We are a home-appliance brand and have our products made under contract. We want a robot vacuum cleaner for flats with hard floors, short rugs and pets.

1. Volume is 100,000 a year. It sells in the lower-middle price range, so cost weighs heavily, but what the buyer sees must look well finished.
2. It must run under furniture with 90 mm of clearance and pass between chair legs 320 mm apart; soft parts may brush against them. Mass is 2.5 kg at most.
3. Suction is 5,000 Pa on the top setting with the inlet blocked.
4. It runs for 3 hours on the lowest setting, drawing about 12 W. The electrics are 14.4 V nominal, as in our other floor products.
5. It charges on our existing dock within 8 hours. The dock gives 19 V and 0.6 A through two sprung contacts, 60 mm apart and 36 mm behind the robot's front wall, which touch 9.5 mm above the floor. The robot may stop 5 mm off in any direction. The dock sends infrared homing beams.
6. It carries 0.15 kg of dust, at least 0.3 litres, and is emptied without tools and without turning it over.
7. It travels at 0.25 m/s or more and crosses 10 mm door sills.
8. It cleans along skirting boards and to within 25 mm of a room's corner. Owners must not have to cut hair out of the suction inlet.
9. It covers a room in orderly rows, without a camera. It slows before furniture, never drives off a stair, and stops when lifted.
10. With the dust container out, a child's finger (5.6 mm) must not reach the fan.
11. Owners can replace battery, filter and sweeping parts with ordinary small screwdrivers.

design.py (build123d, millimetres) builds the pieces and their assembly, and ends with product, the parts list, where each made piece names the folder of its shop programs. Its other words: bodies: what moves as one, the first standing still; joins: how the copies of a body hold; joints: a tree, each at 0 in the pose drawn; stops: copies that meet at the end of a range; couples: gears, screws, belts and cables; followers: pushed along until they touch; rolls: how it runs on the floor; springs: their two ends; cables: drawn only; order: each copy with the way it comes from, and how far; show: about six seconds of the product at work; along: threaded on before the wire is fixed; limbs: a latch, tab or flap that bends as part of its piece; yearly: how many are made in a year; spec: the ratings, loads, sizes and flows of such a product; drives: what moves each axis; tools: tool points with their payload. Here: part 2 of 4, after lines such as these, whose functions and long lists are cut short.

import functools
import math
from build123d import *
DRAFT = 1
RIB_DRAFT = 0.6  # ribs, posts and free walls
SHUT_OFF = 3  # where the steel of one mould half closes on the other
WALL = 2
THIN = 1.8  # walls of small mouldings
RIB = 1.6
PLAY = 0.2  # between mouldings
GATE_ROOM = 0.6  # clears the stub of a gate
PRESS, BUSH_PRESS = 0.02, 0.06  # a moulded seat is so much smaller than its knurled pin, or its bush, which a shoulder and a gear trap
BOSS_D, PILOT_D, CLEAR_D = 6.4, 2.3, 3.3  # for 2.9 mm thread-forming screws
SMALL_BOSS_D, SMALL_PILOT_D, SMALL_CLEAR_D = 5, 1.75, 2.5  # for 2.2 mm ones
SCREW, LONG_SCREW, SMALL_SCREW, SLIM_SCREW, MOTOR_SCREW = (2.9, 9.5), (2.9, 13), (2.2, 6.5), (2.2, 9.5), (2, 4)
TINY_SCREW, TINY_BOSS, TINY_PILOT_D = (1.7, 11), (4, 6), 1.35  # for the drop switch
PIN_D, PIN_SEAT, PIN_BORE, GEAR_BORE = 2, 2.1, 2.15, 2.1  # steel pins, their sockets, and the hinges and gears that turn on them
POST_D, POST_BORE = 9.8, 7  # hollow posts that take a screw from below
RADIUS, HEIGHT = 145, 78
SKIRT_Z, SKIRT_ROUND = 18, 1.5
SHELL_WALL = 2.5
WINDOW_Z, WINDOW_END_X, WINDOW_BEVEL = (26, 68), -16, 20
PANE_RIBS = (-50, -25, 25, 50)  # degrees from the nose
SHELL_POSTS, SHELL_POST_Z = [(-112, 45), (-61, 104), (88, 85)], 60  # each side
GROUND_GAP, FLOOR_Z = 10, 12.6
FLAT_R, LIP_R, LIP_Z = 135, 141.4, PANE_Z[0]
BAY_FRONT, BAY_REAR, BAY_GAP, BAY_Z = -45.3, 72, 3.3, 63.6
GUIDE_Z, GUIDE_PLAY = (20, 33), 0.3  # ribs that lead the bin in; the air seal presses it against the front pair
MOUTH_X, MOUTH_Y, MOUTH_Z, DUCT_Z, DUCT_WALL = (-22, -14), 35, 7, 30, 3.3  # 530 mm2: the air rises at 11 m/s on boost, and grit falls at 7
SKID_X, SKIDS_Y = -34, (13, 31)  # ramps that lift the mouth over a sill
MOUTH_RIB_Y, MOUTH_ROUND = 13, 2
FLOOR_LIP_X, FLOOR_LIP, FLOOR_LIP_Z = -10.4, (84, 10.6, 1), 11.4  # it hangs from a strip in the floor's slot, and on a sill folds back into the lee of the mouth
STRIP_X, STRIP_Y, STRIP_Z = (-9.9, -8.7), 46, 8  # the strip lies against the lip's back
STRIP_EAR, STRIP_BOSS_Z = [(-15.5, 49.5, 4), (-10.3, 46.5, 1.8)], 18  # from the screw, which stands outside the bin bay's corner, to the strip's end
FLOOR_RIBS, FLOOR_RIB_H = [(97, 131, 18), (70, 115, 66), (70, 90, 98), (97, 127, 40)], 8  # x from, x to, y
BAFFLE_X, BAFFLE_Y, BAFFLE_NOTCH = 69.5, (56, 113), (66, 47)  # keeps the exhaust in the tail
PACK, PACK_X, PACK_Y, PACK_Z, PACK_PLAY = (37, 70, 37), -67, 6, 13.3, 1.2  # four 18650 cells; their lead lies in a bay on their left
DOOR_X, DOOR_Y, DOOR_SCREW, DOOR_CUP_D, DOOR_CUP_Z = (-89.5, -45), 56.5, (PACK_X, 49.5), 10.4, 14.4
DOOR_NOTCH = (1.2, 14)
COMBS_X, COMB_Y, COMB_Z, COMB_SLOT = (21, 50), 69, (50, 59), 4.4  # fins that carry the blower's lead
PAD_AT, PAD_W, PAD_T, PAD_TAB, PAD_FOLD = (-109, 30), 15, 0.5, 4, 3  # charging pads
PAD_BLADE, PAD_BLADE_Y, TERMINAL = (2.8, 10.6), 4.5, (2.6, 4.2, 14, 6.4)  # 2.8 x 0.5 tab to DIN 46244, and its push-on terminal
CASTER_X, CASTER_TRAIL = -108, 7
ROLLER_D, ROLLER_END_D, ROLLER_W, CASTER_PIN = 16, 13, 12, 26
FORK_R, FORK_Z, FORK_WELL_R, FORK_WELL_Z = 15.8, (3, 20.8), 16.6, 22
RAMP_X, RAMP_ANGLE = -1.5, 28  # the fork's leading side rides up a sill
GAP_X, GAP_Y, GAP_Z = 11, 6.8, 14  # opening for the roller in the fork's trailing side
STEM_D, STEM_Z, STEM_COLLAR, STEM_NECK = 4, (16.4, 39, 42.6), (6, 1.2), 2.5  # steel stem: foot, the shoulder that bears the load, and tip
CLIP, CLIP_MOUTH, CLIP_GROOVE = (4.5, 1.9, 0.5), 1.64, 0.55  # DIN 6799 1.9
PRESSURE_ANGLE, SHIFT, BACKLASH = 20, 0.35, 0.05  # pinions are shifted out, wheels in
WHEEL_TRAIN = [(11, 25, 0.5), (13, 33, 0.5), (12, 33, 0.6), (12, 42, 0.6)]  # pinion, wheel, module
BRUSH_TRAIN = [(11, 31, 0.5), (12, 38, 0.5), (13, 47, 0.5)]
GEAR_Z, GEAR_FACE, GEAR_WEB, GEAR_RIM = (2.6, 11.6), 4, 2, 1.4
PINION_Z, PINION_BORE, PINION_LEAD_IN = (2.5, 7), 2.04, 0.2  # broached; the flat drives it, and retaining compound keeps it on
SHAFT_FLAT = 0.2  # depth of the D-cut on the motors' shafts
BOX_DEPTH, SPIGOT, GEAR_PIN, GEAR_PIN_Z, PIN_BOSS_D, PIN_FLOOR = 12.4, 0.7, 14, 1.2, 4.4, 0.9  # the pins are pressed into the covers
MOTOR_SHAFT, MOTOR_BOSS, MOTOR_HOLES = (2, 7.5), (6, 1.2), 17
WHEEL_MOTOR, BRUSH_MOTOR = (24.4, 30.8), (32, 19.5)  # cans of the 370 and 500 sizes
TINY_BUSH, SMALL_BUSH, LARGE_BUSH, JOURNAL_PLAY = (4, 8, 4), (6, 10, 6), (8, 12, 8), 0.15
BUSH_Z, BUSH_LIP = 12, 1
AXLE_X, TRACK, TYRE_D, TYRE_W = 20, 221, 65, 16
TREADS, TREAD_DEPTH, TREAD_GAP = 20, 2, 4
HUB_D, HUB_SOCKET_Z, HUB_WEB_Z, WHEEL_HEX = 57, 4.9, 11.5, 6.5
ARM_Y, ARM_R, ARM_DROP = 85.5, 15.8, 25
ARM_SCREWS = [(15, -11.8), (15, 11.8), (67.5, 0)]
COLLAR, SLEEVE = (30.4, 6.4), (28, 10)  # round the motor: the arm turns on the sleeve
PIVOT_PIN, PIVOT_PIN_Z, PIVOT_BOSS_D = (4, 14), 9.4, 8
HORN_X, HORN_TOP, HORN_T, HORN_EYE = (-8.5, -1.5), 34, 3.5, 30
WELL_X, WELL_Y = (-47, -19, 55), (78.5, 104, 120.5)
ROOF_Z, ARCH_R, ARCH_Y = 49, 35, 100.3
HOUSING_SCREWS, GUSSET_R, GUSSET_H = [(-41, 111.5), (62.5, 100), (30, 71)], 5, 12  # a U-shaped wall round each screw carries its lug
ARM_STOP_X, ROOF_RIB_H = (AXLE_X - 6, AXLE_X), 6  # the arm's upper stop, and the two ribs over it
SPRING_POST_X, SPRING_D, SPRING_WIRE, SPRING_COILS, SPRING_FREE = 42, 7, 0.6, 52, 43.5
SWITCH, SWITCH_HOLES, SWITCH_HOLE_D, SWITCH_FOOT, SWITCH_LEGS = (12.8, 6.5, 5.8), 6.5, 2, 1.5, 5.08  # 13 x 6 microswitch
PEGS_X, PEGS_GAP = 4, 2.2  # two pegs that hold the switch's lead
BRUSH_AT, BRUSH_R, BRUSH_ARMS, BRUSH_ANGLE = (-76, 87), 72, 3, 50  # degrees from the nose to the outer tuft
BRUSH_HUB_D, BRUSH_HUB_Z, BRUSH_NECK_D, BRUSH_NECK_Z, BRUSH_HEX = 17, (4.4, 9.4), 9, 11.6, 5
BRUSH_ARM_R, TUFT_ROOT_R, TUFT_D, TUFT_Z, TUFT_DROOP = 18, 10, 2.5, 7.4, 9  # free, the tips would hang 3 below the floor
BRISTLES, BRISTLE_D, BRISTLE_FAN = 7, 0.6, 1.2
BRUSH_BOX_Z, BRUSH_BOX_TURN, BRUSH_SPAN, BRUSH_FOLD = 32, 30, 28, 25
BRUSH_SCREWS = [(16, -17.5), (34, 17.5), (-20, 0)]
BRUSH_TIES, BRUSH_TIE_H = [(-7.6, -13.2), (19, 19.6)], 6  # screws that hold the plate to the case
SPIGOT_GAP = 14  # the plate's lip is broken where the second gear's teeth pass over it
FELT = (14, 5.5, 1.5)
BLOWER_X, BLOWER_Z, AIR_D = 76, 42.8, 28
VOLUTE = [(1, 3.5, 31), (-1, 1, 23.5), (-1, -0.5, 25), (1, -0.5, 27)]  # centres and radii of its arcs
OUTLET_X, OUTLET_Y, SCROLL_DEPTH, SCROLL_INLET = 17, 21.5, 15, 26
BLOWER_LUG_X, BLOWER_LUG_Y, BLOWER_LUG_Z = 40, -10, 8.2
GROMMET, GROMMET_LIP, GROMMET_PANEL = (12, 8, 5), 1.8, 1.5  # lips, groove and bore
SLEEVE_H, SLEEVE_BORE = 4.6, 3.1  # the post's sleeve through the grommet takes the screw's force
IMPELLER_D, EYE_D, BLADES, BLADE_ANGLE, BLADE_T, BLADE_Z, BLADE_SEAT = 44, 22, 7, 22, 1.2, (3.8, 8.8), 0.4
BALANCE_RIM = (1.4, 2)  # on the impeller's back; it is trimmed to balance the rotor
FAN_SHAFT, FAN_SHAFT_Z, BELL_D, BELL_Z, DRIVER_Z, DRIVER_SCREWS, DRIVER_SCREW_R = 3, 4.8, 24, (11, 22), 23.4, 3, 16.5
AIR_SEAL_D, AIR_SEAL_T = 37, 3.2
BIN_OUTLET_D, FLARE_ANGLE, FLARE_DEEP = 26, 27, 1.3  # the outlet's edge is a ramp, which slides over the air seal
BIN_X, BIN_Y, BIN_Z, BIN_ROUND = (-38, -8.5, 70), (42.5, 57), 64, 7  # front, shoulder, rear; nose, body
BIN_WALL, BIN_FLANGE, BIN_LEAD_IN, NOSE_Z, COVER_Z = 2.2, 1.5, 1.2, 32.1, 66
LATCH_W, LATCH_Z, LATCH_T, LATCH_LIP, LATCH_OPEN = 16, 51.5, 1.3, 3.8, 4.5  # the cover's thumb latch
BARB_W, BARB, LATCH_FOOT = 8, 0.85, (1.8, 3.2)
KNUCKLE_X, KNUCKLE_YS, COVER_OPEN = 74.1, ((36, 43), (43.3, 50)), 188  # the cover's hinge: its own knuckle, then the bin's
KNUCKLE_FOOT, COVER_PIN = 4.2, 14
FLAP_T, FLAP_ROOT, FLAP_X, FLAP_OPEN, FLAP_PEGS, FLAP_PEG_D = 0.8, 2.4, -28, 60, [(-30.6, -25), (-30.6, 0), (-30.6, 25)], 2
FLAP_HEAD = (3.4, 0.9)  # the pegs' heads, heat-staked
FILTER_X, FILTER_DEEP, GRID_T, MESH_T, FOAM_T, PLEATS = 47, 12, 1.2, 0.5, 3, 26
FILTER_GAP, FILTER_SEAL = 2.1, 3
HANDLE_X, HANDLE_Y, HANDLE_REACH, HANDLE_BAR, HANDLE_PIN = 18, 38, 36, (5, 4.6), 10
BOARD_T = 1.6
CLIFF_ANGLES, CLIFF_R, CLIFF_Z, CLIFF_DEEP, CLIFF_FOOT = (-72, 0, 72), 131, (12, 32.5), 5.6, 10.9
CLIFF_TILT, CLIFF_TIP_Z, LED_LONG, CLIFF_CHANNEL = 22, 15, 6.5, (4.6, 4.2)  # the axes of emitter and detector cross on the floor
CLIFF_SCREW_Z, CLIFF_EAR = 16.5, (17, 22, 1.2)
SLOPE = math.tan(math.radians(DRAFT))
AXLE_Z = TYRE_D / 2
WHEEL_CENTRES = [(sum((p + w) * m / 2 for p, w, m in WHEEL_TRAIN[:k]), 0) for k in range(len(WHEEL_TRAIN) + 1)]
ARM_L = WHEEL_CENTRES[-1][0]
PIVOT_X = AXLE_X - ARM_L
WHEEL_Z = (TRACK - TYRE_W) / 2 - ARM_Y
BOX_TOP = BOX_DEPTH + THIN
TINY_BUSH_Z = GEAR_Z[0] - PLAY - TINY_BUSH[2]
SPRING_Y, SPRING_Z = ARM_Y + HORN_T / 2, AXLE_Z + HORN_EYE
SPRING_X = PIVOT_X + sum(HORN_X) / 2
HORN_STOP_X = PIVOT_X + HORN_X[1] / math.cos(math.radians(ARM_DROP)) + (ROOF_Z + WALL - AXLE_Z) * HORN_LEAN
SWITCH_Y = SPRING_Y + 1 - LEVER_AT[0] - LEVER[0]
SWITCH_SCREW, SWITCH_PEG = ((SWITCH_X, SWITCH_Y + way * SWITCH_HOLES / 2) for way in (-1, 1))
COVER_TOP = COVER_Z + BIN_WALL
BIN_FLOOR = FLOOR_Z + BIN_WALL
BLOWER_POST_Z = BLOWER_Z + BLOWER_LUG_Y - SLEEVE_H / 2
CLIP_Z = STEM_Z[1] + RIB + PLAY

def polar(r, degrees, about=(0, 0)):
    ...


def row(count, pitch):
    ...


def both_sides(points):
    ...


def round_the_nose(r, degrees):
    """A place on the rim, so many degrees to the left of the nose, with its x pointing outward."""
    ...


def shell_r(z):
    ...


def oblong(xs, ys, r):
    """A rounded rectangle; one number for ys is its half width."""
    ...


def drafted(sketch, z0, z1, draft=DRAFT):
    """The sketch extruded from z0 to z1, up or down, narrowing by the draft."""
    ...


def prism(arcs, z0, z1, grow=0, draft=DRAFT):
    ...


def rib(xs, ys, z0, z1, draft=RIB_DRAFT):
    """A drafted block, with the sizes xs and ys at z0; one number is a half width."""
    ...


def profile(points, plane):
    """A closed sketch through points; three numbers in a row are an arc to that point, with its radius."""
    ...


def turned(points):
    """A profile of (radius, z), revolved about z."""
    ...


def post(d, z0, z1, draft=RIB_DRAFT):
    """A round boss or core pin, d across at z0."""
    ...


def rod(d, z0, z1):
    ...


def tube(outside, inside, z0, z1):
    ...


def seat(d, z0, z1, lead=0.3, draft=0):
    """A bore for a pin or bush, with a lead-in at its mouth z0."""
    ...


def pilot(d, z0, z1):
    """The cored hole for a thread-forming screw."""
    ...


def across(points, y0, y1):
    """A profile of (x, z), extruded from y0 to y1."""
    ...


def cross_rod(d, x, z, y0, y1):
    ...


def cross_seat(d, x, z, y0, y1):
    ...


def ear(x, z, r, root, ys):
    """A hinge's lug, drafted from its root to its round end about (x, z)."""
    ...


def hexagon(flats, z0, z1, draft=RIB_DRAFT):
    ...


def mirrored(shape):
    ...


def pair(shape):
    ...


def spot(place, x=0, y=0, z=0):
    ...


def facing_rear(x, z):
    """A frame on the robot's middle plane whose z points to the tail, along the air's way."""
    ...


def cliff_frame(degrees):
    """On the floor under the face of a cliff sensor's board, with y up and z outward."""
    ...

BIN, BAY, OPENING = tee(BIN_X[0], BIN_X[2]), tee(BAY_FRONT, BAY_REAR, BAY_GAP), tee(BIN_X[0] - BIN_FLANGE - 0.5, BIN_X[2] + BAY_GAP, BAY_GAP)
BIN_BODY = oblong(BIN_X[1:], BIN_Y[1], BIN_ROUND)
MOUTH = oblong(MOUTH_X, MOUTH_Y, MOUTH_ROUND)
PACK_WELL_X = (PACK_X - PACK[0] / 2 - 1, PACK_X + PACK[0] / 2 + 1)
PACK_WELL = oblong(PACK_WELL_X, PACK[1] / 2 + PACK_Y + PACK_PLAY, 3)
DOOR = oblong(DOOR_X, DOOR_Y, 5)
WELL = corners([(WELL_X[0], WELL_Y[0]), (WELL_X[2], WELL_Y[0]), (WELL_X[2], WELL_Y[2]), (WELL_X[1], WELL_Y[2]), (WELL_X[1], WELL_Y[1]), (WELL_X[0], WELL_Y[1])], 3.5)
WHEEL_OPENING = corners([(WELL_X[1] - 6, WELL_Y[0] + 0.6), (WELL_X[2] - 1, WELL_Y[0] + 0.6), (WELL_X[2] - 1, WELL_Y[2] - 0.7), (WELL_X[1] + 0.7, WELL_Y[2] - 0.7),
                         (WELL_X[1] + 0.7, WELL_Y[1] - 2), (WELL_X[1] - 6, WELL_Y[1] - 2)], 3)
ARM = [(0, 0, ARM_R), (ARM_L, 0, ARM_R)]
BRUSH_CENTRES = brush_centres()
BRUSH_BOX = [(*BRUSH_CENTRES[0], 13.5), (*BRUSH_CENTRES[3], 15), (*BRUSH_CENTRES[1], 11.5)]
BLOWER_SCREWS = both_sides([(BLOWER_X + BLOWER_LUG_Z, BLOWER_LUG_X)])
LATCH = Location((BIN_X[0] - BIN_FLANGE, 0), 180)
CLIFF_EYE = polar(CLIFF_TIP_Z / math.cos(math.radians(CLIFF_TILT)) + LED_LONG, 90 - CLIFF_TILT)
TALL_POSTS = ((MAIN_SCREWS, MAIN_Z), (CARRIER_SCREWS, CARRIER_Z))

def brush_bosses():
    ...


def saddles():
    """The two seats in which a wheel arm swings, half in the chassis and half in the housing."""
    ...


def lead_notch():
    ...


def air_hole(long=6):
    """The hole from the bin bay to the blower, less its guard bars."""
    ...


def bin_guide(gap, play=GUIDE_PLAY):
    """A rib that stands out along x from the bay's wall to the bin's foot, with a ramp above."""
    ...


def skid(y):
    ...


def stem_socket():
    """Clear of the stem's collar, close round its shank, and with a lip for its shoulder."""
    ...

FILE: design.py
def make_chassis():
    root, under, pack_top = FLOOR_Z - 1, GROUND_GAP - 1, PACK_Z + PACK[2]
    with BuildPart() as chassis:
        add(turned([(0, GROUND_GAP), (FLAT_R, GROUND_GAP), (LIP_R, SKIRT_Z), (LIP_R - 0.1, LIP_Z), (LIP_R - 2.2, LIP_Z), (LIP_R - 2.3, SKIRT_Z + 0.8), (FLAT_R - 1, FLOOR_Z), (0, FLOOR_Z)]))
        # bin bay, with the air hole to the blower
        add(prism(BAY, root, BAY_Z, WALL + 0.1, RIB_DRAFT))
        add(pair(rib((BAFFLE_X - 1.4, BAFFLE_X + 1.4), BAFFLE_Y, root, BAY_Z)))
        add(rib((BAFFLE_X - 4, BAFFLE_X + 4), (BAFFLE_NOTCH[0], BAFFLE_NOTCH[0] + 6), BAY_Z + 1, BAFFLE_NOTCH[1], 3), mode=Mode.SUBTRACT)
        add([prism(BAY, BAY_Z, FLOOR_Z, 0, RIB_DRAFT), air_hole()], mode=Mode.SUBTRACT)
        add(pair(rib((BAY_REAR - 2, BAY_REAR + 4), (KNUCKLE_YS[0][0] - 1, KNUCKLE_YS[1][1] + 1), BAY_Z + 1, BIN_Z - KNUCKLE_FOOT - 0.6, SHUT_OFF)), mode=Mode.SUBTRACT)  # clears the bin's knuckles
        for x in (BIN_X[1] + 12, BIN_X[2] - 12):
            add(pair(Location((x, BIN_Y[1] + BAY_GAP), -90) * bin_guide(BAY_GAP)))
        add(pair(Pos(BIN_X[1] - BAY_GAP, BIN_Y[1] - 8) * bin_guide(BAY_GAP, 0)))
        add(pair(Location((BAY_REAR, BIN_Y[1] - 8), 180) * bin_guide(BAY_REAR - BIN_X[2], 2 * GUIDE_PLAY)))
        for x in COMBS_X:
            add(rib((x - 1.1, x + 1.1), (BIN_Y[1] + BAY_GAP + 0.5, COMB_Y + COMB_SLOT / 2 + 2.6), root, COMB_Z[1]))
            add(rib((x - 3, x + 3), (COMB_Y - COMB_SLOT / 2, COMB_Y + COMB_SLOT / 2), COMB_Z[1] + 1, COMB_Z[0]), mode=Mode.SUBTRACT)
        # suction mouth and duct, parted by two ribs, and the slot for the floor lip
        add([prism(MOUTH, root, DUCT_Z, DUCT_WALL), prism(MOUTH, root, MOUTH_Z, WALL), *[s for y in SKIDS_Y for s in pair(skid(y))]])
        for y0, y1 in ((-MOUTH_Y, -MOUTH_RIB_Y - 0.6), (-MOUTH_RIB_Y + 0.6, MOUTH_RIB_Y - 0.6), (MOUTH_RIB_Y + 0.6, MOUTH_Y)):
            add(prism(oblong(MOUTH_X, (y0, y1), MOUTH_ROUND), MOUTH_Z, DUCT_Z, 0, RIB_DRAFT), mode=Mode.SUBTRACT)
        add([rib((FLOOR_LIP_X - 3, FLOOR_LIP_X), FLOOR_LIP[0] / 2 + 2, root, MOUTH_Z), rib((FLOOR_LIP_X - 2.2, FLOOR_LIP_X + 2.2), FLOOR_LIP[0] / 2 + 2, root, FLOOR_LIP_Z + WALL)])
        add([rib((FLOOR_LIP_X - FLOOR_LIP[2] / 2 - 0.1, STRIP_X[1] + 0.1), STRIP_Y, MOUTH_Z - 2, FLOOR_LIP_Z), *pair(prism(STRIP_EAR, MOUTH_Z - 2, FLOOR_LIP_Z, PLAY, RIB_DRAFT))], mode=Mode.SUBTRACT)
        with Locations(*both_sides([STRIP_EAR[0][:2]])):  # bosses for the lip's strip
            add(post(SMALL_BOSS_D + PLAY, FLOOR_Z - 0.4, STRIP_BOSS_Z))
            add(pilot(SMALL_PILOT_D, FLOOR_LIP_Z, STRIP_BOSS_Z - 1.4), mode=Mode.SUBTRACT)
        # battery well and caster well
        add([prism(DOOR, root, GROUND_GAP + THIN + WALL, WALL), prism(PACK_WELL, root, pack_top + WALL, WALL, RIB_DRAFT)])
        with Locations((CASTER_X, 0)):
            add([post(2 * (FORK_WELL_R + WALL), root, FORK_WELL_Z + WALL), post(STEM_COLLAR[0] + 2 * THIN, FORK_WELL_Z, STEM_Z[1] + RIB)])
            add([post(2 * FORK_WELL_R, under, FORK_WELL_Z), stem_socket()], mode=Mode.SUBTRACT)
        with Locations(*both_sides([DOOR_SCREW])):
            add([post(DOOR_CUP_D + 2 * WALL, root, DOOR_CUP_Z + WALL), post(BOSS_D, root, DOOR_CUP_Z + SCREW[1])])
            add([post(DOOR_CUP_D + 3 * PLAY, under, DOOR_CUP_Z), pilot(PILOT_D, DOOR_CUP_Z, DOOR_CUP_Z + SCREW[1])], mode=Mode.SUBTRACT)
        # posts for the shell, the main board and the sensor carrier
        with Locations(*both_sides(SHELL_POSTS)):
            add(post(POST_D, root, SHELL_POST_Z))
            add([post(POST_BORE, under, SHELL_POST_Z - WALL), rod(CLEAR_D, under, SHELL_POST_Z)], mode=Mode.SUBTRACT)
        for points, top in TALL_POSTS:
            with Locations(*points):
                add(post(BOSS_D + 1, FLOOR_Z - 0.4, top))
                add([post(BOSS_D - 2, under, top - SCREW[1] - 0.8), pilot(PILOT_D, top, top - SCREW[1] + 0.7)], mode=Mode.SUBTRACT)
        add([prism(DOOR, under, GROUND_GAP + THIN, PLAY), prism(PACK_WELL, under, pack_top, 0, RIB_DRAFT), lead_notch()], mode=Mode.SUBTRACT)
        stop = PACK_Y - PACK[1] / 2 - PACK_PLAY / 2
        add([rib(xs, (stop - WALL, stop), pack_top + 1, PACK_Z + 4) for xs in ((PACK_WELL_X[0] - 1, PACK_WELL_X[0] + 4.5), (PACK_WELL_X[1] - 4.5, PACK_WELL_X[1] + 1))])  # keep the pack out of its lead's bay
        # wheel wells
        add(pair(prism(WELL, root, AXLE_Z, WALL + 0.2, RIB_DRAFT)))
        add(pair(prism(WELL, AXLE_Z, FLOOR_Z, 0, RIB_DRAFT)), mode=Mode.SUBTRACT)
        add([*pair(prism(WHEEL_OPENING, under, FLOOR_Z + 1)), *[s for saddle in saddles() for s in pair(saddle)]], mode=Mode.SUBTRACT)
        # bosses for wheel housings, brush drives, blower and cliff sensors
        ears = [spot(cliff_frame(a), *CLIFF_EAR)[:2] for a in CLIFF_ANGLES]
        with Locations(*BLOWER_SCREWS):
            add([rib(GROMMET[0] / 2, 0.9, root, BLOWER_POST_Z), rib(0.9, GROMMET[0] / 2, root, BLOWER_POST_Z), post(GROMMET[2] + PLAY, BLOWER_POST_Z - 1, BLOWER_POST_Z + SLEEVE_H)])
            add(rod(SLEEVE_BORE, BLOWER_POST_Z, BLOWER_POST_Z + SLEEVE_H), mode=Mode.SUBTRACT)
        for points, top in ((both_sides(HOUSING_SCREWS), AXLE_Z), (BLOWER_SCREWS, BLOWER_POST_Z), (ears, CLIFF_EAR[1])):
            with Locations(*points):
                add(post(BOSS_D, FLOOR_Z - 0.4, top))
                add(pilot(PILOT_D, top, root), mode=Mode.SUBTRACT)
        with Locations(*brush_bosses()):
            add(post(SMALL_BOSS_D + PLAY, FLOOR_Z - 0.4, BRUSH_BOX_Z - BOX_TOP))
            add(pilot(SMALL_PILOT_D, BRUSH_BOX_Z - BOX_TOP, root - PLAY), mode=Mode.SUBTRACT)
        # openings for brush shafts, cliff sensors and the pads' tabs
        with Locations(*both_sides([BRUSH_AT])):
            add(rod(BRUSH_NECK_D + 1, under, FLOOR_Z + 1), mode=Mode.SUBTRACT)
            add(rod(FELT[0] + 1, BRUSH_NECK_Z - 0.3, FLOOR_Z + 1), mode=Mode.SUBTRACT)
        with Locations(*[round_the_nose(CLIFF_R, a) for a in CLIFF_ANGLES]):
            add(rib((-BOARD_T - 2 * PLAY, CLIFF_DEEP + 2 * PLAY), CLIFF_FOOT + 0.9, LIP_Z, under), mode=Mode.SUBTRACT)
        with Locations(*both_sides([PAD_AT])):
            for way, reach in ((1, PAD_TAB / 2), (-1, PAD_BLADE_Y + PAD_BLADE[0] / 2)):
                x = way * (PAD_W / 2 + PAD_T)
                add(rib((x - 0.8, x + 0.8), (-PAD_TAB / 2 - PLAY, reach + PLAY), under, FLOOR_Z + 1, 0), mode=Mode.SUBTRACT)
        # ribs that stiffen the floor and back the window
        add([s for x0, x1, y in FLOOR_RIBS for s in pair(rib((x0, x1), (y - 0.7, y + 0.7), root, FLOOR_Z + FLOOR_RIB_H))])
        with Locations(*[round_the_nose(shell_r(WINDOW_Z[0]) - 2 * SHELL_WALL - 2 * PLAY, a) for a in PANE_RIBS]):
            add(rib((-3, 0), 0.8, SKIRT_Z - 2.2, WINDOW_Z[0] - 1))
    return chassis.part


def make_battery_door():
    top = GROUND_GAP + THIN
    with BuildPart() as door:
        add(prism(oblong((DOOR_X[0], DOOR_X[1] + PLAY - GATE_ROOM), DOOR_Y, 5), GROUND_GAP, top))
        add(rib((DOOR_X[0] - 1, DOOR_X[0] + DOOR_NOTCH[0]), DOOR_NOTCH[1] / 2, top + 1, GROUND_GAP - 1), mode=Mode.SUBTRACT)  # for a fingernail
        with Locations(*both_sides([DOOR_SCREW])):  # cups that sink the screws' heads
            add(post(DOOR_CUP_D, top - 1, DOOR_CUP_Z))
            add([post(POST_BORE, GROUND_GAP, DOOR_CUP_Z - THIN), rod(CLEAR_D, GROUND_GAP, DOOR_CUP_Z)], mode=Mode.SUBTRACT)
    return door.part


def make_battery_pad():
    with BuildPart() as pad:
        with BuildSketch():
            RectangleRounded(PACK[0] - 5, PACK[1] - 10, 2)
        extrude(amount=2)
    return pad.part


def make_battery():
    with BuildPart() as pack:
        with BuildSketch(Plane.XZ):
            with Locations((0, PACK[2] / 2)):
                RectangleRounded(PACK[0], PACK[2], 9.2)  # sleeve round two by two 18 mm cells
        extrude(amount=PACK[1] / 2, both=True)
    return pack.part


def make_floor_lip():
    with BuildPart() as lip:
        with BuildSketch():
            RectangleRounded(*FLOOR_LIP[:2], 1)
        extrude(amount=FLOOR_LIP[2])
    return lip.part


def make_lip_strip():
    """The floor lip is glued to its front; the owner changes both together."""
    with BuildPart() as strip:
        add([rib(STRIP_X, STRIP_Y, STRIP_Z, FLOOR_LIP_Z), *pair(prism(STRIP_EAR, STRIP_Z, FLOOR_LIP_Z, 0, RIB_DRAFT))])
        with Locations(*both_sides([STRIP_EAR[0][:2]])):  # the screws' heads are sunk
            add([post(SMALL_BOSS_D, STRIP_Z, FLOOR_LIP_Z - RIB), rod(SMALL_CLEAR_D, STRIP_Z, FLOOR_LIP_Z)], mode=Mode.SUBTRACT)
    return strip.part


def charging_pad(folded):
    """A square of strip whose two tabs pass through the floor and are folded down on it; a third stays upright for the lead's terminal."""
    t, half, high = PAD_T, PAD_W / 2, FLOOR_Z - GROUND_GAP
    bend = [(half, -t), (half + 2 * t, t, -2 * t)]
    if folded:
        end = half - PAD_FOLD
        tab = [*bend, (half + 2 * t, high - t), (half, high + t, -2 * t), (end, high + t), (end, high), (half, high), (half + t, high - t, t)]
    else:
        end = high - t + 1.5 * t * math.pi / 2 + PAD_FOLD
        tab = [*bend, (half + 2 * t, end), (half + t, end)]
    with BuildPart() as pad:
        with BuildSketch(Plane.XY.offset(-t)):
            RectangleRounded(PAD_W - 1, PAD_W, 1.5)
        extrude(amount=t)
        with PolarLocations(0, 2):
            add(across([(half - 1, 0), (half - 1, -t), *tab, (half + t, t), (half, 0, t)], -PAD_TAB / 2, PAD_TAB / 2))
        wide, tall = PAD_BLADE
        blade = [(half - 1, 0), (half - 1, -t), *bend, (half + 2 * t, tall), (half + t, tall), (half + t, t), (half, 0, t)]
        add(Rot(0, 0, 180) * across(blade, -PAD_BLADE_Y - wide / 2, -PAD_BLADE_Y + wide / 2))
        chamfer(pad.edges().group_by(Axis.Z)[-1].filter_by(Axis.X), t)
    return pad.part


def make_charging_pad():
    return charging_pad(folded=True)


def cliff_outline():
    """The lower corners of holder and board."""
    return [(way * (CLIFF_FOOT - 1), CLIFF_Z[0] + 1, 1) for way in (-1, 1)]


def cliff_channels():
    """Emitter and detector each lie in a channel that opens toward the spot where their axes cross."""
    wide, deep = CLIFF_CHANNEL
    mouth = polar(CLIFF_Z[0] - 0.5, 90 - CLIFF_TILT)
    return [prism([(way * x, y, wide / 2) for x, y in (CLIFF_EYE, mouth)], 0, deep, 0, SHUT_OFF) for way in (-1, 1)]


def cliff_pocket():
    return oblong((-4, 4), (CLIFF_SCREW_Z + 2.8, CLIFF_EYE[1] + CLIFF_CHANNEL[0] / 2), 1)


def cliff_ear_slot():
    x, y, z = CLIFF_EAR
    return across([(x - CLEAR_D / 2 - 0.1, 0), (x + CLEAR_D / 2 + 0.1, 0), (x + CLEAR_D / 2, z), (x, z + CLEAR_D / 2, -CLEAR_D / 2), (x - CLEAR_D / 2, z, -CLEAR_D / 2)], y - 1, y + WALL + 1)


def make_cliff_holder():
    """The board closes its two channels, so that no light passes from emitter to detector but by the floor."""
    (x, y), (wide, deep), (ear_x, ear_y, _) = CLIFF_EYE, CLIFF_CHANNEL, CLIFF_EAR
    wall = CLIFF_DEEP - deep
    with BuildPart() as holder:
        add(prism([*cliff_outline(), (x, y, wide / 2 + wall), (-x, y, wide / 2 + wall)], 0, CLIFF_DEEP))
        add(rib((x + wide / 2, ear_x + BOSS_D / 2 + 0.6), (ear_y - 0.01, ear_y + WALL), 0, CLIFF_DEEP - 0.4))
        add([*cliff_channels(), cliff_ear_slot(), Pos(0, CLIFF_SCREW_Z) * pilot(SMALL_PILOT_D, 0, CLIFF_DEEP)], mode=Mode.SUBTRACT)
        add(prism(cliff_pocket(), 0, deep), mode=Mode.SUBTRACT)  # cored out
    return holder.part


def fork_ramp():
    nose = (-FORK_R - 1, FORK_Z[0] + (FORK_R + 1 + RAMP_X) * math.tan(math.radians(RAMP_ANGLE)))
    return across([(RAMP_X, 0), (RAMP_X, FORK_Z[0]), nose, (-RADIUS, nose[1]), (-RADIUS, 0)], -RADIUS, RADIUS)


def fork_gap():
    return rib((GAP_X, 2 * FORK_R - GAP_X), GAP_Y, FORK_Z[0] - 1, GAP_Z, SHUT_OFF)


def make_caster_fork():
    low, high = FORK_Z
    cheek, r = ROLLER_W / 2 + 0.4, FORK_R - RIB
    with BuildPart() as fork:
        add(turned([(r, low), (FORK_R, low), (FORK_R - 0.25, high - 1), (FORK_R - 1.25, high), (0, high), (0, high - THIN), (r - 0.25, high - THIN)]))
        chord = math.sqrt((FORK_R - 0.5) ** 2 - (cheek + RIB) ** 2)
        add([*pair(rib(chord, (cheek - 0.15, cheek + RIB + 0.15), high - 1, low)), post(STEM_D + 2 * THIN, high - 1, STEM_Z[0] - PLAY)])
        add([fork_ramp(), fork_gap(), cross_rod(PIN_D - PRESS, CASTER_TRAIL, ROLLER_D / 2, -FORK_R, FORK_R), seat(STEM_D - PRESS, high, STEM_Z[0] - PLAY)], mode=Mode.SUBTRACT)
    return fork.part


def stem_profile():
    """From the foot, which is knurled, over the collar and the shank to the neck."""
    (foot, shoulder, tip), r, neck, edge = STEM_Z, STEM_D / 2, STEM_NECK / 2, 0.3
    collar, under, over = STEM_COLLAR[0] / 2, FORK_Z[1], FORK_Z[1] + STEM_COLLAR[1]
    return [(0, foot), (r - edge, foot), (r, foot + edge), (r, under), (collar - edge, under), (collar, under + edge), (collar, over - edge), (collar - edge, over), (r, over),
            (r, shoulder - 0.2), (r - 0.2, shoulder), (neck, shoulder), (neck, tip - edge), (neck - edge, tip), (0, tip)]


def make_caster_stem():
    with BuildPart() as stem:
        add(turned(stem_profile()))
        add(tube(STEM_D, CLIP[1], CLIP_Z, CLIP_Z + CLIP_GROOVE), mode=Mode.SUBTRACT)
    return stem.part


def make_caster_roller():
    r, end, w, bore = ROLLER_D / 2, ROLLER_END_D / 2, ROLLER_W / 2, PIN_BORE / 2
    crown = ((r - end) ** 2 + w**2) / (2 * (r - end))
    with BuildPart() as roller:
        add(turned([(bore, 0), (r, 0), (end, w, -crown), (end - 1.4, w), (end - 1.5, 1), (bore + 1.5, 1), (bore + 1.4, w), (bore + 0.06, w)]))
        mirror(about=Plane.XY)
    return roller.part


# ---------------------------------------------------------------- gears and gearboxes


@functools.cache
def teeth(count, module, shift):
    """An involute spur gear, with a tooth on +x."""
    angle, pitch = math.radians(PRESSURE_ANGLE), module * count / 2
    base, tip, root = pitch * math.cos(angle), pitch + module * (1 + shift), pitch - module * (1.25 - shift)
    half = (module * (math.pi / 2 + 2 * shift * math.tan(angle)) - BACKLASH) / (2 * pitch) + math.tan(angle) - angle
    start, flank = max(base, root - 0.1), []
    for r in (start, start + 0.4 * (tip - start), tip):
        roll = math.acos(base / r)
        flank.append(polar(r, math.degrees(half - math.tan(roll) + roll)))
    foot = tuple(v * (root - 0.3) / start for v in flank[0])
    with BuildSketch() as tooth:
        with BuildLine():
            Line(foot, flank[0])
            ThreePointArc(*flank)
            mirror(about=Plane.XZ)
            Line(flank[2], (flank[2][0], -flank[2][1]))
            Line(foot, (foot[0], -foot[1]))
        make_face()
    with BuildSketch() as gear:
        Circle(root)
        with PolarLocations(0, count):
            add(tooth.sketch)
    return gear.sketch


def gear_wheel(stage, z, hub_d):
    """The wheel of a stage, from z up, cored from below between hub and rim."""
    _, count, module = stage
    rim = module * (count / 2 - 1.25 - SHIFT) - GEAR_RIM
    with BuildPart() as wheel:
        add(drafted(teeth(count, module, -SHIFT), z, z + GEAR_FACE, 0))
        add(turned([(hub_d / 2, z), (rim, z), (rim - 0.1, z + GEAR_FACE - GEAR_WEB), (hub_d / 2 + 0.1, z + GEAR_FACE - GEAR_WEB)]), mode=Mode.SUBTRACT)
    return wheel.part


def cluster(train, k):
    """The wheel of stage k with the pinion of the next."""
    count, _, module = train[k + 1]
    long = GEAR_Z[1] - GEAR_Z[0]
    with BuildPart() as gear:
        add(gear_wheel(train[k], 0, PIN_BOSS_D))
        add(drafted(teeth(count, module, SHIFT), GEAR_FACE, long, 0))
        add(rod(GEAR_BORE, 0, long), mode=Mode.SUBTRACT)
    return gear.part


def make_wheel_gear_1():
    return cluster(WHEEL_TRAIN, 0)


def make_wheel_gear_2():
    return cluster(WHEEL_TRAIN, 1)


def make_wheel_gear_3():
    return cluster(WHEEL_TRAIN, 2)


def make_brush_gear_1():
    return cluster(BRUSH_TRAIN, 0)


def make_brush_gear_2():
    return cluster(BRUSH_TRAIN, 1)


def d_cut(d):
    with BuildSketch() as section:
        Circle(d / 2)
        split(bisect_by=Plane.YZ.offset(d / 2 - SHAFT_FLAT), keep=Keep.BOTTOM)
    return section.sketch


def make_motor_pinion():
    count, _, module = WHEEL_TRAIN[0]
    mouth = PINION_BORE / 2 + PINION_LEAD_IN
    with BuildPart() as pinion:
        extrude(teeth(count, module, SHIFT), PINION_Z[1] - PINION_Z[0], dir=(0, 0, 1))
        extrude(d_cut(PINION_BORE), PINION_Z[1], dir=(0, 0, 1), mode=Mode.SUBTRACT)
        add(turned([(0, 0), (mouth, 0), (0, mouth)]), mode=Mode.SUBTRACT)
    return pinion.part


def make_wheel_shaft():
    """The output gear, with a journal in each bush and a hexagon on whose end the screw clamps the wheel."""
    small, large = (bush[0] - JOURNAL_PLAY for bush in (SMALL_BUSH, LARGE_BUSH))
    start, shoulder, end = WALL - SMALL_BUSH[2] + 0.5, WHEEL_Z + HUB_SOCKET_Z - PLAY, WHEEL_Z + HUB_WEB_Z
    wheel = GEAR_Z[1] - GEAR_FACE - PLAY
    with BuildPart() as shaft:
        add(turned([(0, start), (small / 2 - 0.3, start), (small / 2, start + 0.3), (small / 2, WALL + PLAY), (3.8, WALL + PLAY), (3.9, wheel + 3), (5.2, wheel + 3), (5, BUSH_Z - PLAY),
                    (large / 2, BUSH_Z - PLAY), (large / 2, BUSH_Z + LARGE_BUSH[2] - 0.8), (large / 2 - 0.15, shoulder), (0, shoulder)]))
        add([gear_wheel(WHEEL_TRAIN[-1], wheel, 7.9), hexagon(WHEEL_HEX, shoulder, end)])
        add([post(3.2, start, wheel), pilot(PILOT_D, end, wheel)], mode=Mode.SUBTRACT)
    return shaft.part


def make_brush_shaft():
    small, large = (d - JOURNAL_PLAY for d in (TINY_BUSH[0], SMALL_BUSH[0]))
    shoulder, end = BRUSH_BOX_Z - BRUSH_NECK_Z - PLAY, BRUSH_BOX_Z - BRUSH_HUB_Z[0] - 3
    with BuildPart() as shaft:
        add(turned([(0, -1), (small / 2 - 0.3, -1), (small / 2, -0.7), (small / 2, GEAR_Z[0]), (3, GEAR_Z[0]), (3, GEAR_Z[0] + 3), (3.7, GEAR_Z[0] + 3), (3.6, BUSH_Z - PLAY),
                    (large / 2, BUSH_Z - PLAY), (large / 2, BUSH_Z + SMALL_BUSH[2] - 1.2), (large / 2 - 0.05, shoulder), (0, shoulder)]))
        add([gear_wheel(BRUSH_TRAIN[-1], GEAR_Z[0] + PLAY, 6.6), hexagon(BRUSH_HEX, shoulder, end)])
        add([post(SMALL_PILOT_D, -1, BUSH_Z), pilot(SMALL_PILOT_D, end, BUSH_Z)], mode=Mode.SUBTRACT)
    return shaft.part


def motor_seat(turn):
    """Holes for the motor's boss and its two M2 screws."""
    return [rod(MOTOR_BOSS[0] + 0.1, -1, THIN + 1), *[Pos(*polar(MOTOR_HOLES / 2, turn + a)) * rod(MOTOR_SCREW[0] + 0.3, -1, THIN + 1) for a in (0, 180)]]


def cover_pin_seats(centres):
    """The bosses on both faces of a gearbox's cover into which the gear pins are pressed, and their blind holes."""
    face, floor = GEAR_Z[1] + PLAY, GEAR_PIN_Z + GEAR_PIN
    bosses = [Pos(*c) * post(PIN_BOSS_D + grow, BOX_DEPTH + 1, end) for c in centres for grow, end in ((0, face), (0.6, floor + PIN_FLOOR))]
    return bosses, [Pos(*c) * seat(PIN_D - PRESS, face, floor) for c in centres]


def spigot(plan, gaps=()):
    """The lip that locates a cover in its case, broken at the case's bosses."""
    with BuildPart() as lip:
        add(prism(plan, BOX_DEPTH + 0.5, BOX_DEPTH - SPIGOT, -THIN - 0.15))
        add([prism(plan, BOX_DEPTH - SPIGOT, BOX_DEPTH + 0.5, -THIN - 1.3), *[Pos(*at) * rod(SMALL_BOSS_D + 1, 0, BOX_TOP) for at in gaps]], mode=Mode.SUBTRACT)
    return lip.part


def bush_seat(bush):
    """The boss of a gearbox's cover for the output's bush, and its bore."""
    bore, outside, long = bush
    return post(outside + 2 * THIN, BOX_DEPTH + 1, BUSH_Z + long + BUSH_LIP), [seat(outside - BUSH_PRESS, BOX_DEPTH, BUSH_Z + long), rod(bore + 0.8, BOX_DEPTH, BUSH_Z + long + BUSH_LIP)]


@functools.cache
def make_left_arm_case():
    """The gear case that is also the wheel's swinging arm."""
    pins, axle = WHEEL_CENTRES[1:-1], WHEEL_CENTRES[-1]
    bush_end = WALL - SMALL_BUSH[2]
    with BuildPart() as case:
        add(prism(ARM, 0, BOX_DEPTH, 0, RIB_DRAFT))
        add(prism(oblong(HORN_X, (ARM_R - 5, HORN_TOP), 2), 0, HORN_T))  # horn for the spring
        add(prism(ARM, BOX_DEPTH, THIN, -THIN, RIB_DRAFT), mode=Mode.SUBTRACT)
        add(turned([(WHEEL_MOTOR[0] / 2 + PLAY, 0), (COLLAR[0] / 2, 0), (COLLAR[0] / 2 - 0.1, -COLLAR[1]), (SLEEVE[0] / 2, -COLLAR[1]), (SLEEVE[0] / 2 - 0.05, -SLEEVE[1]), (WHEEL_MOTOR[0] / 2 + 0.35, -SLEEVE[1])]))
        with Locations(*ARM_SCREWS):
            add(post(SMALL_BOSS_D + 0.2, 0, BOX_DEPTH))
            add(pilot(SMALL_PILOT_D, BOX_DEPTH, THIN), mode=Mode.SUBTRACT)
        with Locations(*pins):
            add(post(PIN_BOSS_D, 1, GEAR_Z[0] - 0.1))
            add(seat(PIN_SEAT, GEAR_Z[0] - 0.1, GEAR_PIN_Z - PLAY), mode=Mode.SUBTRACT)
        with Locations(axle):
            add(post(SMALL_BUSH[1] + 2 * THIN, 1, bush_end - RIB))
            add(seat(SMALL_BUSH[1] - BUSH_PRESS, THIN, bush_end), mode=Mode.SUBTRACT)
        add([*motor_seat(90), Pos(sum(HORN_X) / 2, HORN_EYE) * rod(3, 0, HORN_T)], mode=Mode.SUBTRACT)
    return case.part


def make_right_arm_case():
    return mirrored(make_left_arm_case())


def make_arm_cover():
    bosses, holes = cover_pin_seats(WHEEL_CENTRES[1:-1])
    boss, bores = bush_seat(LARGE_BUSH)
    pivot_end = WELL_Y[1] - ARM_Y - 0.3
    with BuildPart() as cover:
        add([prism(ARM, BOX_DEPTH, BOX_TOP, -0.1), prism([(ARM_L, 0, 3), (*ARM_SCREWS[-1], 3)], BOX_DEPTH, BOX_TOP)])
        add([*bosses, spigot(ARM, ARM_SCREWS[:2]), post(PIVOT_BOSS_D, BOX_DEPTH + 1, pivot_end), post(PIVOT_BOSS_D - 0.4, BOX_DEPTH + 1, PIVOT_PIN_Z - 1.2), Pos(ARM_L, 0) * boss])
        add([*holes, seat(PIVOT_PIN[0] - PRESS, pivot_end, PIVOT_PIN_Z), *[Pos(ARM_L, 0) * bore for bore in bores]], mode=Mode.SUBTRACT)
        with Locations(*ARM_SCREWS):
            add(rod(SMALL_CLEAR_D, BOX_DEPTH, BOX_TOP), mode=Mode.SUBTRACT)
    return cover.part


def brush_lugs(screws=BRUSH_SCREWS, r=3.6):
    """Each lug runs from its screw to the nearest gear centre."""
    return [[(*screw, r), (*min(BRUSH_CENTRES, key=lambda c: math.dist(c, screw)), 5)] for screw in screws]


@functools.cache
def make_right_brush_case():
    with BuildPart() as case:
        add([prism(BRUSH_BOX, BOX_DEPTH, 0), *[prism(lug, BOX_DEPTH, BOX_DEPTH - WALL) for lug in brush_lugs()]])
        add(prism(BRUSH_BOX, BOX_DEPTH, THIN, -THIN), mode=Mode.SUBTRACT)
        with Locations(*BRUSH_CENTRES[1:-1]):
            add(post(PIN_BOSS_D, 1, GEAR_Z[0] - 0.1))
            add(seat(PIN_SEAT, GEAR_Z[0] - 0.1, GEAR_PIN_Z - PLAY), mode=Mode.SUBTRACT)
        with Locations(BRUSH_CENTRES[-1]):
            add(post(TINY_BUSH[1] + 2 * THIN, 1, TINY_BUSH_Z - RIB))
            add(seat(TINY_BUSH[1] - BUSH_PRESS, THIN, TINY_BUSH_Z), mode=Mode.SUBTRACT)
        with Locations(*BRUSH_TIES):
            add(post(SMALL_BOSS_D, BOX_DEPTH, BOX_DEPTH - BRUSH_TIE_H))
            add(pilot(SMALL_PILOT_D, BOX_DEPTH, BOX_DEPTH - BRUSH_TIE_H), mode=Mode.SUBTRACT)
        add([*motor_seat(0), *[Pos(*screw) * rod(SMALL_CLEAR_D, 0, BOX_DEPTH) for screw in BRUSH_SCREWS]], mode=Mode.SUBTRACT)
    return case.part


def make_left_brush_case():
    return mirrored(make_right_brush_case())


@functools.cache
def make_right_brush_plate():
    bosses, holes = cover_pin_seats(BRUSH_CENTRES[1:-1])
    boss, bores = bush_seat(SMALL_BUSH)
    lip = spigot(BRUSH_BOX) - Pos(*BRUSH_CENTRES[2]) * rib(SPIGOT_GAP / 2, (0, SPIGOT_GAP), BOX_DEPTH - SPIGOT, BOX_TOP)
    with BuildPart() as plate:
        add([prism(plan, BOX_DEPTH, BOX_TOP) for plan in (BRUSH_BOX, *brush_lugs(), *brush_lugs(BRUSH_TIES, 2.8))])
        add([*bosses, lip, Pos(BRUSH_SPAN, 0) * boss])
        add([*holes, *[Pos(BRUSH_SPAN, 0) * bore for bore in bores], *[Pos(*screw) * rod(SMALL_CLEAR_D, BOX_DEPTH, BOX_TOP) for screw in BRUSH_SCREWS + BRUSH_TIES]], mode=Mode.SUBTRACT)
    return plate.part


def make_left_brush_plate():
    return mirrored(make_right_brush_plate())


# ---------------------------------------------------------------- wheels and their housings


def hood(wall):
    """The room over a wheel and its arm, or with wall the housing's outside."""
    with BuildPart() as arch:
        add(cross_rod(2 * (ARCH_R + wall), AXLE_X, AXLE_Z, WELL_Y[0], RADIUS))
        add(rib((WELL_X[0], WELL_X[2] + 10), (ARCH_Y - 0.4 - wall, RADIUS + 1), AXLE_Z, HEIGHT, DRAFT), mode=Mode.INTERSECT)
        add(rib(RADIUS, (0, RADIUS + 2), AXLE_Z - 1, ROOF_Z + wall, 0))
        add(prism(WELL, AXLE_Z, HEIGHT, wall), mode=Mode.INTERSECT)
    return arch.part


def horn_slot():
    """When the wheel has dropped fully the horn meets its rear end, and presses the switch behind it."""
    return rib((PIVOT_X + HORN_X[0] - 0.6, HORN_STOP_X), (ARM_Y - 1, ARM_Y + HORN_T + 1), ROOF_Z - 1, ROOF_Z + WALL + 1, 0)


def barb_window():
    return rib((SPRING_POST_X + 1, SPRING_POST_X + 4.7), (SPRING_Y - 2.8, SPRING_Y + 2.8), ROOF_Z - 1, SPRING_Z + 0.6, SHUT_OFF)


def housing_lug(x, y):
    """A foot for the screw at (x, y), with a U-shaped wall that ties it to the housing's side."""
    inside = (min(x, WELL_X[2] - 2), min(max(y, WELL_Y[0] + 2), WELL_Y[1] - 2))
    plan = [(x, y, GUSSET_R), (*inside, GUSSET_R)]
    with BuildPart() as lug:
        add(prism(plan, AXLE_Z, AXLE_Z + GUSSET_H, 0, RIB_DRAFT))
        add(prism(plan, AXLE_Z + GUSSET_H, AXLE_Z + WALL, -RIB, RIB_DRAFT), mode=Mode.SUBTRACT)
    return lug.part


@functools.cache
def make_right_wheel_housing():
    top, x = ROOF_Z + WALL, SPRING_POST_X
    with BuildPart() as housing:
        add(hood(WALL))
        add([housing_lug(*screw) for screw in HOUSING_SCREWS])
        add([hood(0), *saddles(), horn_slot(), *[Pos(*screw) * rod(CLEAR_D, AXLE_Z, AXLE_Z + WALL) for screw in HOUSING_SCREWS]], mode=Mode.SUBTRACT)
        add(rib(ARM_STOP_X, (ARM_Y + 1, ARM_Y + BOX_DEPTH - 1), top - 1, AXLE_Z + ARM_R - 0.01))  # the arm's upper stop
        add([rib((at - RIB / 2, at + RIB / 2), (WELL_Y[0] - 1, ARCH_Y - 1), top - 1, top + ROOF_RIB_H) for at in ARM_STOP_X])
        hook = [(x - 18, top - 1), (x - 18, top + 0.2), (x - 2.5, SPRING_Z - 3.2), (x - 1.5, SPRING_Z + 2.4), (x + 3.4, SPRING_Z + 2.4), (x + 3.5, SPRING_Z + 0.6), (x + 2, SPRING_Z + 0.6), (x + 2, top - 1)]
        add(across(hook, SPRING_Y - 2, SPRING_Y + 2) & rib((x - 19, x + 5), (SPRING_Y - 1.6, SPRING_Y + 1.6), top - 1, HEIGHT))
        add(barb_window(), mode=Mode.SUBTRACT)
        with Locations(SWITCH_PEG):  # a peg and a screw hold the drop switch
            add(post(SWITCH_HOLE_D - 0.15, top - 1, top + SWITCH[2] - 2))
        with Locations(SWITCH_SCREW):
            add(post(TINY_BOSS[0], top - 1, top - TINY_BOSS[1]))
            add(pilot(TINY_PILOT_D, top, top - TINY_BOSS[1]), mode=Mode.SUBTRACT)
        with Locations(*[(PEGS_X, SWITCH_Y + y) for y in row(2, PEGS_GAP + WALL)]):
            add(post(WALL, top - 1, top + SWITCH[2]))
    return housing.part


def make_left_wheel_housing():
    return mirrored(make_right_wheel_housing())


def make_wheel_spring():
    # a tension spring with two hooks
    with BuildPart() as spring:
        add(tube(SPRING_D, SPRING_D - 2 * SPRING_WIRE, 0, SPRING_POST_X - SPRING_X))
    return spring.part


def rim_profile():
    """The hub's rim from face to face, with a bead that keys the tyre."""
    r, mid = HUB_D / 2, TYRE_W / 2
    return [(r - PLAY, 0), (r, mid - 1), (r + 0.8, mid - 0.8), (r + 0.8, mid + 0.8), (r, mid + 1), (r - PLAY, TYRE_W)]


@functools.cache
def make_wheel_hub():
    inner, web = HUB_D / 2 - WALL, HUB_WEB_Z + WALL
    with BuildPart() as hub:
        add(turned([(0, HUB_SOCKET_Z), (5.3, HUB_SOCKET_Z), (5.5, HUB_WEB_Z), (inner, HUB_WEB_Z), (inner + PLAY, 0), *rim_profile(), (inner + 0.1, TYRE_W), (inner, web), (0, web)]))
        with PolarLocations(0, 6):
            add(rib((4.5, inner + 1), 0.65, HUB_WEB_Z + 1, HUB_SOCKET_Z + 1))
        add([hexagon(WHEEL_HEX + 0.1, HUB_SOCKET_Z, HUB_WEB_Z), rod(CLEAR_D, 0, TYRE_W)], mode=Mode.SUBTRACT)
    return hub.part


def make_tyre():
    r, mid = TYRE_D / 2, TYRE_W / 2
    with BuildPart() as tyre:
        add(turned([*rim_profile()[::-1], (r - 1.2, 0), (r - 0.3, 1), (r, mid), (r - 0.3, TYRE_W - 1), (r - 1.2, TYRE_W)]))
        for z0, z1, start in ((0, mid - 0.6, 0), (TYRE_W, mid + 0.6, 180 / TREADS)):  # two staggered rows of grooves
            with PolarLocations(0, TREADS, start_angle=start):
                add(rib((r - TREAD_DEPTH, r + 1), TREAD_GAP / 2, z0, z1, 2), mode=Mode.SUBTRACT)
    return tyre.part

# ---------------------------------------------------------------- side brushes


def tuft_frame(k):
    """At the foot of a tuft's hole, with z along the bristles."""
    return Rot(0, 0, k * 360 / BRUSH_ARMS) * Location((TUFT_ROOT_R, 0, TUFT_Z), (0, 90 + TUFT_DROOP, 0))


def brush_hub_blank():
    low, high = BRUSH_HUB_Z
    r, floor = BRUSH_HUB_D / 2, low + 3
    with BuildPart() as hub:
        add(turned([(0, floor - 1.2), (2.8, floor - 1.2), (2.9, low), (r - 1.5, low), (r - 0.1, low + 1.5), (r, high), (r - 1.5, high), (r - 1.6, floor), (BRUSH_NECK_D / 2 + 0.1, floor),
                    (BRUSH_NECK_D / 2, BRUSH_NECK_Z), (0, BRUSH_NECK_Z)]))
        with PolarLocations(0, BRUSH_ARMS):
            add(prism(oblong((r - 1.2, BRUSH_ARM_R), 2.2, 0.8), high, low - 0.4))
        add([hexagon(BRUSH_HEX + 0.12, BRUSH_NECK_Z, floor), rod(SMALL_CLEAR_D, low, high)], mode=Mode.SUBTRACT)
    return hub.part


def make_brush_hub():
    with BuildPart() as hub:
        add(brush_hub_blank())
        with Locations(*[tuft_frame(k) for k in range(BRUSH_ARMS)]):
            add(turned([(0, -0.3 * TUFT_D), (TUFT_D / 2, 0), (TUFT_D / 2, BRUSH_ARM_R), (0, BRUSH_ARM_R)]), mode=Mode.SUBTRACT)
    return hub.part


def make_tuft():
    bound = BRUSH_ARM_R - TUFT_ROOT_R + 3
    long = BRUSH_R - TUFT_ROOT_R - bound + 0.5
    lie = math.degrees(math.asin((TUFT_Z - bound * math.sin(math.radians(TUFT_DROOP)) - BRISTLE_D) / long))
    with BuildPart() as tuft:
        add(rod(TUFT_D - 0.1, 0, bound))
        for k in range(BRISTLES):
            step = k - (BRISTLES - 1) / 2
            with Locations(Location((0.36 * (-1) ** k, 0.25 * step + 0.03, bound - 0.5), (-step * BRISTLE_FAN, lie - TUFT_DROOP, 0))):
                add(rod(BRISTLE_D, 0, long))
    return tuft.part


def ring_seal(outside, inside, thick):
    with BuildPart() as ring:
        with BuildSketch():
            Circle(outside / 2)
            Circle(inside / 2, mode=Mode.SUBTRACT)
        extrude(amount=thick)
    return ring.part


def make_felt_washer():
    return ring_seal(*FELT)


# ---------------------------------------------------------------- blower


def volute(grow, beyond=0):
    """Four arcs of growing radius, from the tongue round to the outlet, which blows upward."""
    (ax, ay, ar), (bx, by, br), (cx, cy, cr), (dx, dy, dr) = ((x, y, r + grow) for x, y, r in VOLUTE)
    side = OUTLET_X - grow
    tongue = (side, by + math.sqrt(br**2 - (side - bx) ** 2))
    top = OUTLET_Y + beyond
    return profile([(ax + ar, top), (side, top), tongue, (bx, by + br, -br), (cx - cr, cy, -cr), (dx, dy - dr, -dr), (ax + ar, ay, -ar)], Plane.XY)


def make_scroll():
    lug_y = (BLOWER_LUG_Y - GROMMET_PANEL / 2 - 0.15, BLOWER_LUG_Y + GROMMET_PANEL / 2 + 0.15)
    with BuildPart() as scroll:
        add([drafted(volute(THIN), SCROLL_DEPTH, 0, SHUT_OFF), rib(BLOWER_LUG_X + 7, lug_y, SCROLL_DEPTH, 1.5)])
        add([drafted(volute(0, 3), SCROLL_DEPTH, THIN, SHUT_OFF), rod(SCROLL_INLET, 0, THIN)], mode=Mode.SUBTRACT)
        add([cross_rod(GROMMET[1], way * BLOWER_LUG_X, BLOWER_LUG_Z, lug_y[0] - 1, lug_y[1] + 1) for way in (-1, 1)], mode=Mode.SUBTRACT)
    return scroll.part


def driver_screws():
    return [polar(DRIVER_SCREW_R, a) for a in range(90, 450, 360 // DRIVER_SCREWS)]


def make_scroll_cover():
    top, bore = SCROLL_DEPTH + THIN, BELL_D + 2
    with BuildPart() as cover:
        add([drafted(volute(THIN), SCROLL_DEPTH, top), post(bore + 2 * RIB, top - 1, DRIVER_Z), drafted(volute(-0.05, -1), SCROLL_DEPTH + 0.5, SCROLL_DEPTH - 1.5, SHUT_OFF)])
        with Locations(*driver_screws()):
            add(post(SMALL_BOSS_D, top - 1, DRIVER_Z))
            add(pilot(SMALL_PILOT_D, DRIVER_Z, top - 0.5), mode=Mode.SUBTRACT)
        add([post(bore, SCROLL_DEPTH - 1, DRIVER_Z), drafted(volute(-1.2, 3), SCROLL_DEPTH - 2, SCROLL_DEPTH)], mode=Mode.SUBTRACT)  # leaves the tongue of the weld
    return cover.part


def blade_plan(thick):
    """Backward-curved, at one angle from the eye to the rim."""
    inner, outer = EYE_D / 2 + 1.6, IMPELLER_D / 2 - 1.6
    spiral = [polar(r, -math.degrees(math.log(r / inner) / math.tan(math.radians(BLADE_ANGLE)))) for r in (inner, math.sqrt(inner * outer), outer)]
    with BuildSketch() as blade:
        SlotArc(Edge.make_three_point_arc(*spiral), thick)
    return blade.sketch


def make_impeller():
    low, high = BLADE_Z
    with BuildPart() as impeller:
        add(turned([(0, low - BLADE_SEAT), (2.4, low - BLADE_SEAT), (3.4, high - 1), (5, high), (IMPELLER_D / 2 - 0.05, high), (IMPELLER_D / 2, high + 1.4), (0, high + 1.4)]))
        (wide, tall), r = BALANCE_RIM, IMPELLER_D / 2
        add(turned([(r - wide, high + 1.4), (r, high + 1.4), (r - 0.05, high + 1.4 + tall), (r - wide + 0.05, high + 1.4 + tall)]))
        with PolarLocations(0, BLADES):
            add(drafted(blade_plan(BLADE_T), high + 0.5, low - BLADE_SEAT))
        add(seat(FAN_SHAFT - PRESS, high + 1.4, FAN_SHAFT_Z - PLAY), mode=Mode.SUBTRACT)
    return impeller.part


def make_impeller_shroud():
    eye, z = EYE_D / 2, BLADE_Z[0]
    with BuildPart() as shroud:
        add(turned([(eye, z), (IMPELLER_D / 2, z), (IMPELLER_D / 2 - 0.05, z - 1.4), (eye + 1.2, z - 1.4), (eye + 1.1, 0.6), (eye - 0.1, 0.6)]))
        with PolarLocations(0, BLADES):  # grooves into which the blades are welded
            add(drafted(blade_plan(BLADE_T), z, z - BLADE_SEAT), mode=Mode.SUBTRACT)
    return shroud.part


def make_air_seal():
    return ring_seal(AIR_SEAL_D, AIR_D, AIR_SEAL_T)


# ---------------------------------------------------------------- dust bin


def bin_half(z):
    """Half of the bin's inside width at that height."""
    return BIN_Y[1] - BIN_WALL - (BIN_Z - z) * SLOPE


def bin_room(grow, drop):
    return [prism(BIN, BIN_Z, NOSE_Z + BIN_WALL - drop, grow - BIN_WALL), prism(BIN_BODY, BIN_Z, BIN_FLOOR - drop, grow - BIN_WALL)]


def bin_outlet(reach=FLARE_DEEP + 1):
    """Its flare runs out through the bin's wall, and the hole goes on so far behind the flare's foot."""
    r, wide = BIN_OUTLET_D / 2, BIN_OUTLET_D / 2 + (FLARE_DEEP + 0.6) / math.tan(math.radians(FLARE_ANGLE))
    foot = BIN_X[2] - (BIN_Z - BLOWER_Z) * SLOPE - FLARE_DEEP
    return facing_rear(foot, BLOWER_Z) * turned([(0, -2), (r, -2), (r, 0), (wide, FLARE_DEEP + 0.6), (wide, reach), (0, reach)])


def dust_bin(staked):
    flap_top, ys = NOSE_Z + BIN_WALL + FLAP_ROOT, KNUCKLE_YS[1]
    with BuildPart() as tub:
        add([*bin_room(BIN_WALL, BIN_WALL), prism(BIN, BIN_Z, BIN_Z - BIN_WALL, BIN_FLANGE)])
        chamfer(tub.edges().group_by(Axis.Z)[0], BIN_LEAD_IN)
        for y in row(2, BARB_W / 2):  # ribs under whose ends the cover's latch catches
            add(LATCH * rib((-BIN_FLANGE - 1, -0.1), (y - 0.9, y + 0.9), BIN_Z - 1, LATCH_Z))
        add([*pair(rib((BIN_X[2] - 1, KNUCKLE_X + BIN_WALL + 0.1), ys, BIN_Z, BIN_Z - KNUCKLE_FOOT)), *pair(ear(KNUCKLE_X, COVER_Z, BIN_WALL, BIN_Z, ys))])
        add([*bin_room(0, 0), prism(MOUTH, NOSE_Z - 1, NOSE_Z + BIN_WALL + 1), bin_outlet(), *pair(cross_seat(PIN_D - PRESS, KNUCKLE_X, COVER_Z, ys[1], ys[0]))], mode=Mode.SUBTRACT)
        for x, lap in ((FILTER_X - WALL - 0.1, 1.5), (FILTER_X + FILTER_DEEP + 0.1, 3)):  # guides for the filter; the rear ones also keep its pleats in
            add(pair(rib((x, x + WALL), (bin_half(BIN_FLOOR) - FILTER_GAP - lap - 0.5, bin_half(BIN_FLOOR) + 1.5), BIN_FLOOR - 1, BIN_Z - 6)))
            add(rib((x, x + WALL), bin_half(BIN_FLOOR), BIN_FLOOR - 1, BIN_FLOOR + FILTER_GAP + lap))
        with Locations(*FLAP_PEGS):
            add(rod(FLAP_PEG_D, NOSE_Z + 1, flap_top))
            head = FLAP_HEAD[0] if staked else FLAP_PEG_D
            add(rod(head, flap_top, flap_top + FLAP_HEAD[1] * (FLAP_HEAD[0] / head) ** 2))
    return tub.part


def make_bin():
    return dust_bin(staked=True)


def barb_opening():
    """The window over the latch's barb, through which the mould forms it."""
    blade = rib(2, BARB_W / 2, COVER_TOP + 1, LATCH_Z, SHUT_OFF)
    return LATCH * (blade & rib((-3, PLAY), BARB_W, COVER_TOP + 1, LATCH_Z))


def cover_latch():
    """A leaf with a barb inside and a lip for the thumb outside."""
    out, (lip, foot) = PLAY + LATCH_T, (LATCH_Z - down for down in LATCH_FOOT)
    leaf = [(PLAY, COVER_Z), (out, COVER_Z), (out + 0.2, LATCH_Z - 0.3), (LATCH_LIP, lip), (LATCH_LIP - 0.05, foot), (2 * PLAY, foot)]
    barb = [(-BARB, COVER_Z + 1), (1, COVER_Z + 1), (1, foot), (2 * PLAY, foot), (-BARB, LATCH_Z - 0.6)]
    with BuildPart() as latch:
        add(rib((-1, out), LATCH_W / 2, COVER_Z, COVER_TOP))
        add(across(leaf, -LATCH_W, LATCH_W) & rib(LATCH_W, LATCH_W / 2, COVER_Z, foot - 1, SHUT_OFF))
        add(across(barb, -BARB_W, BARB_W) & rib(BARB_W, BARB_W / 2, COVER_TOP + 1, foot - 1, SHUT_OFF))
    return LATCH * latch.part


def handle_lug_ys():
    outer = HANDLE_Y - HANDLE_BAR[0] - 0.3
    return outer - 4, outer
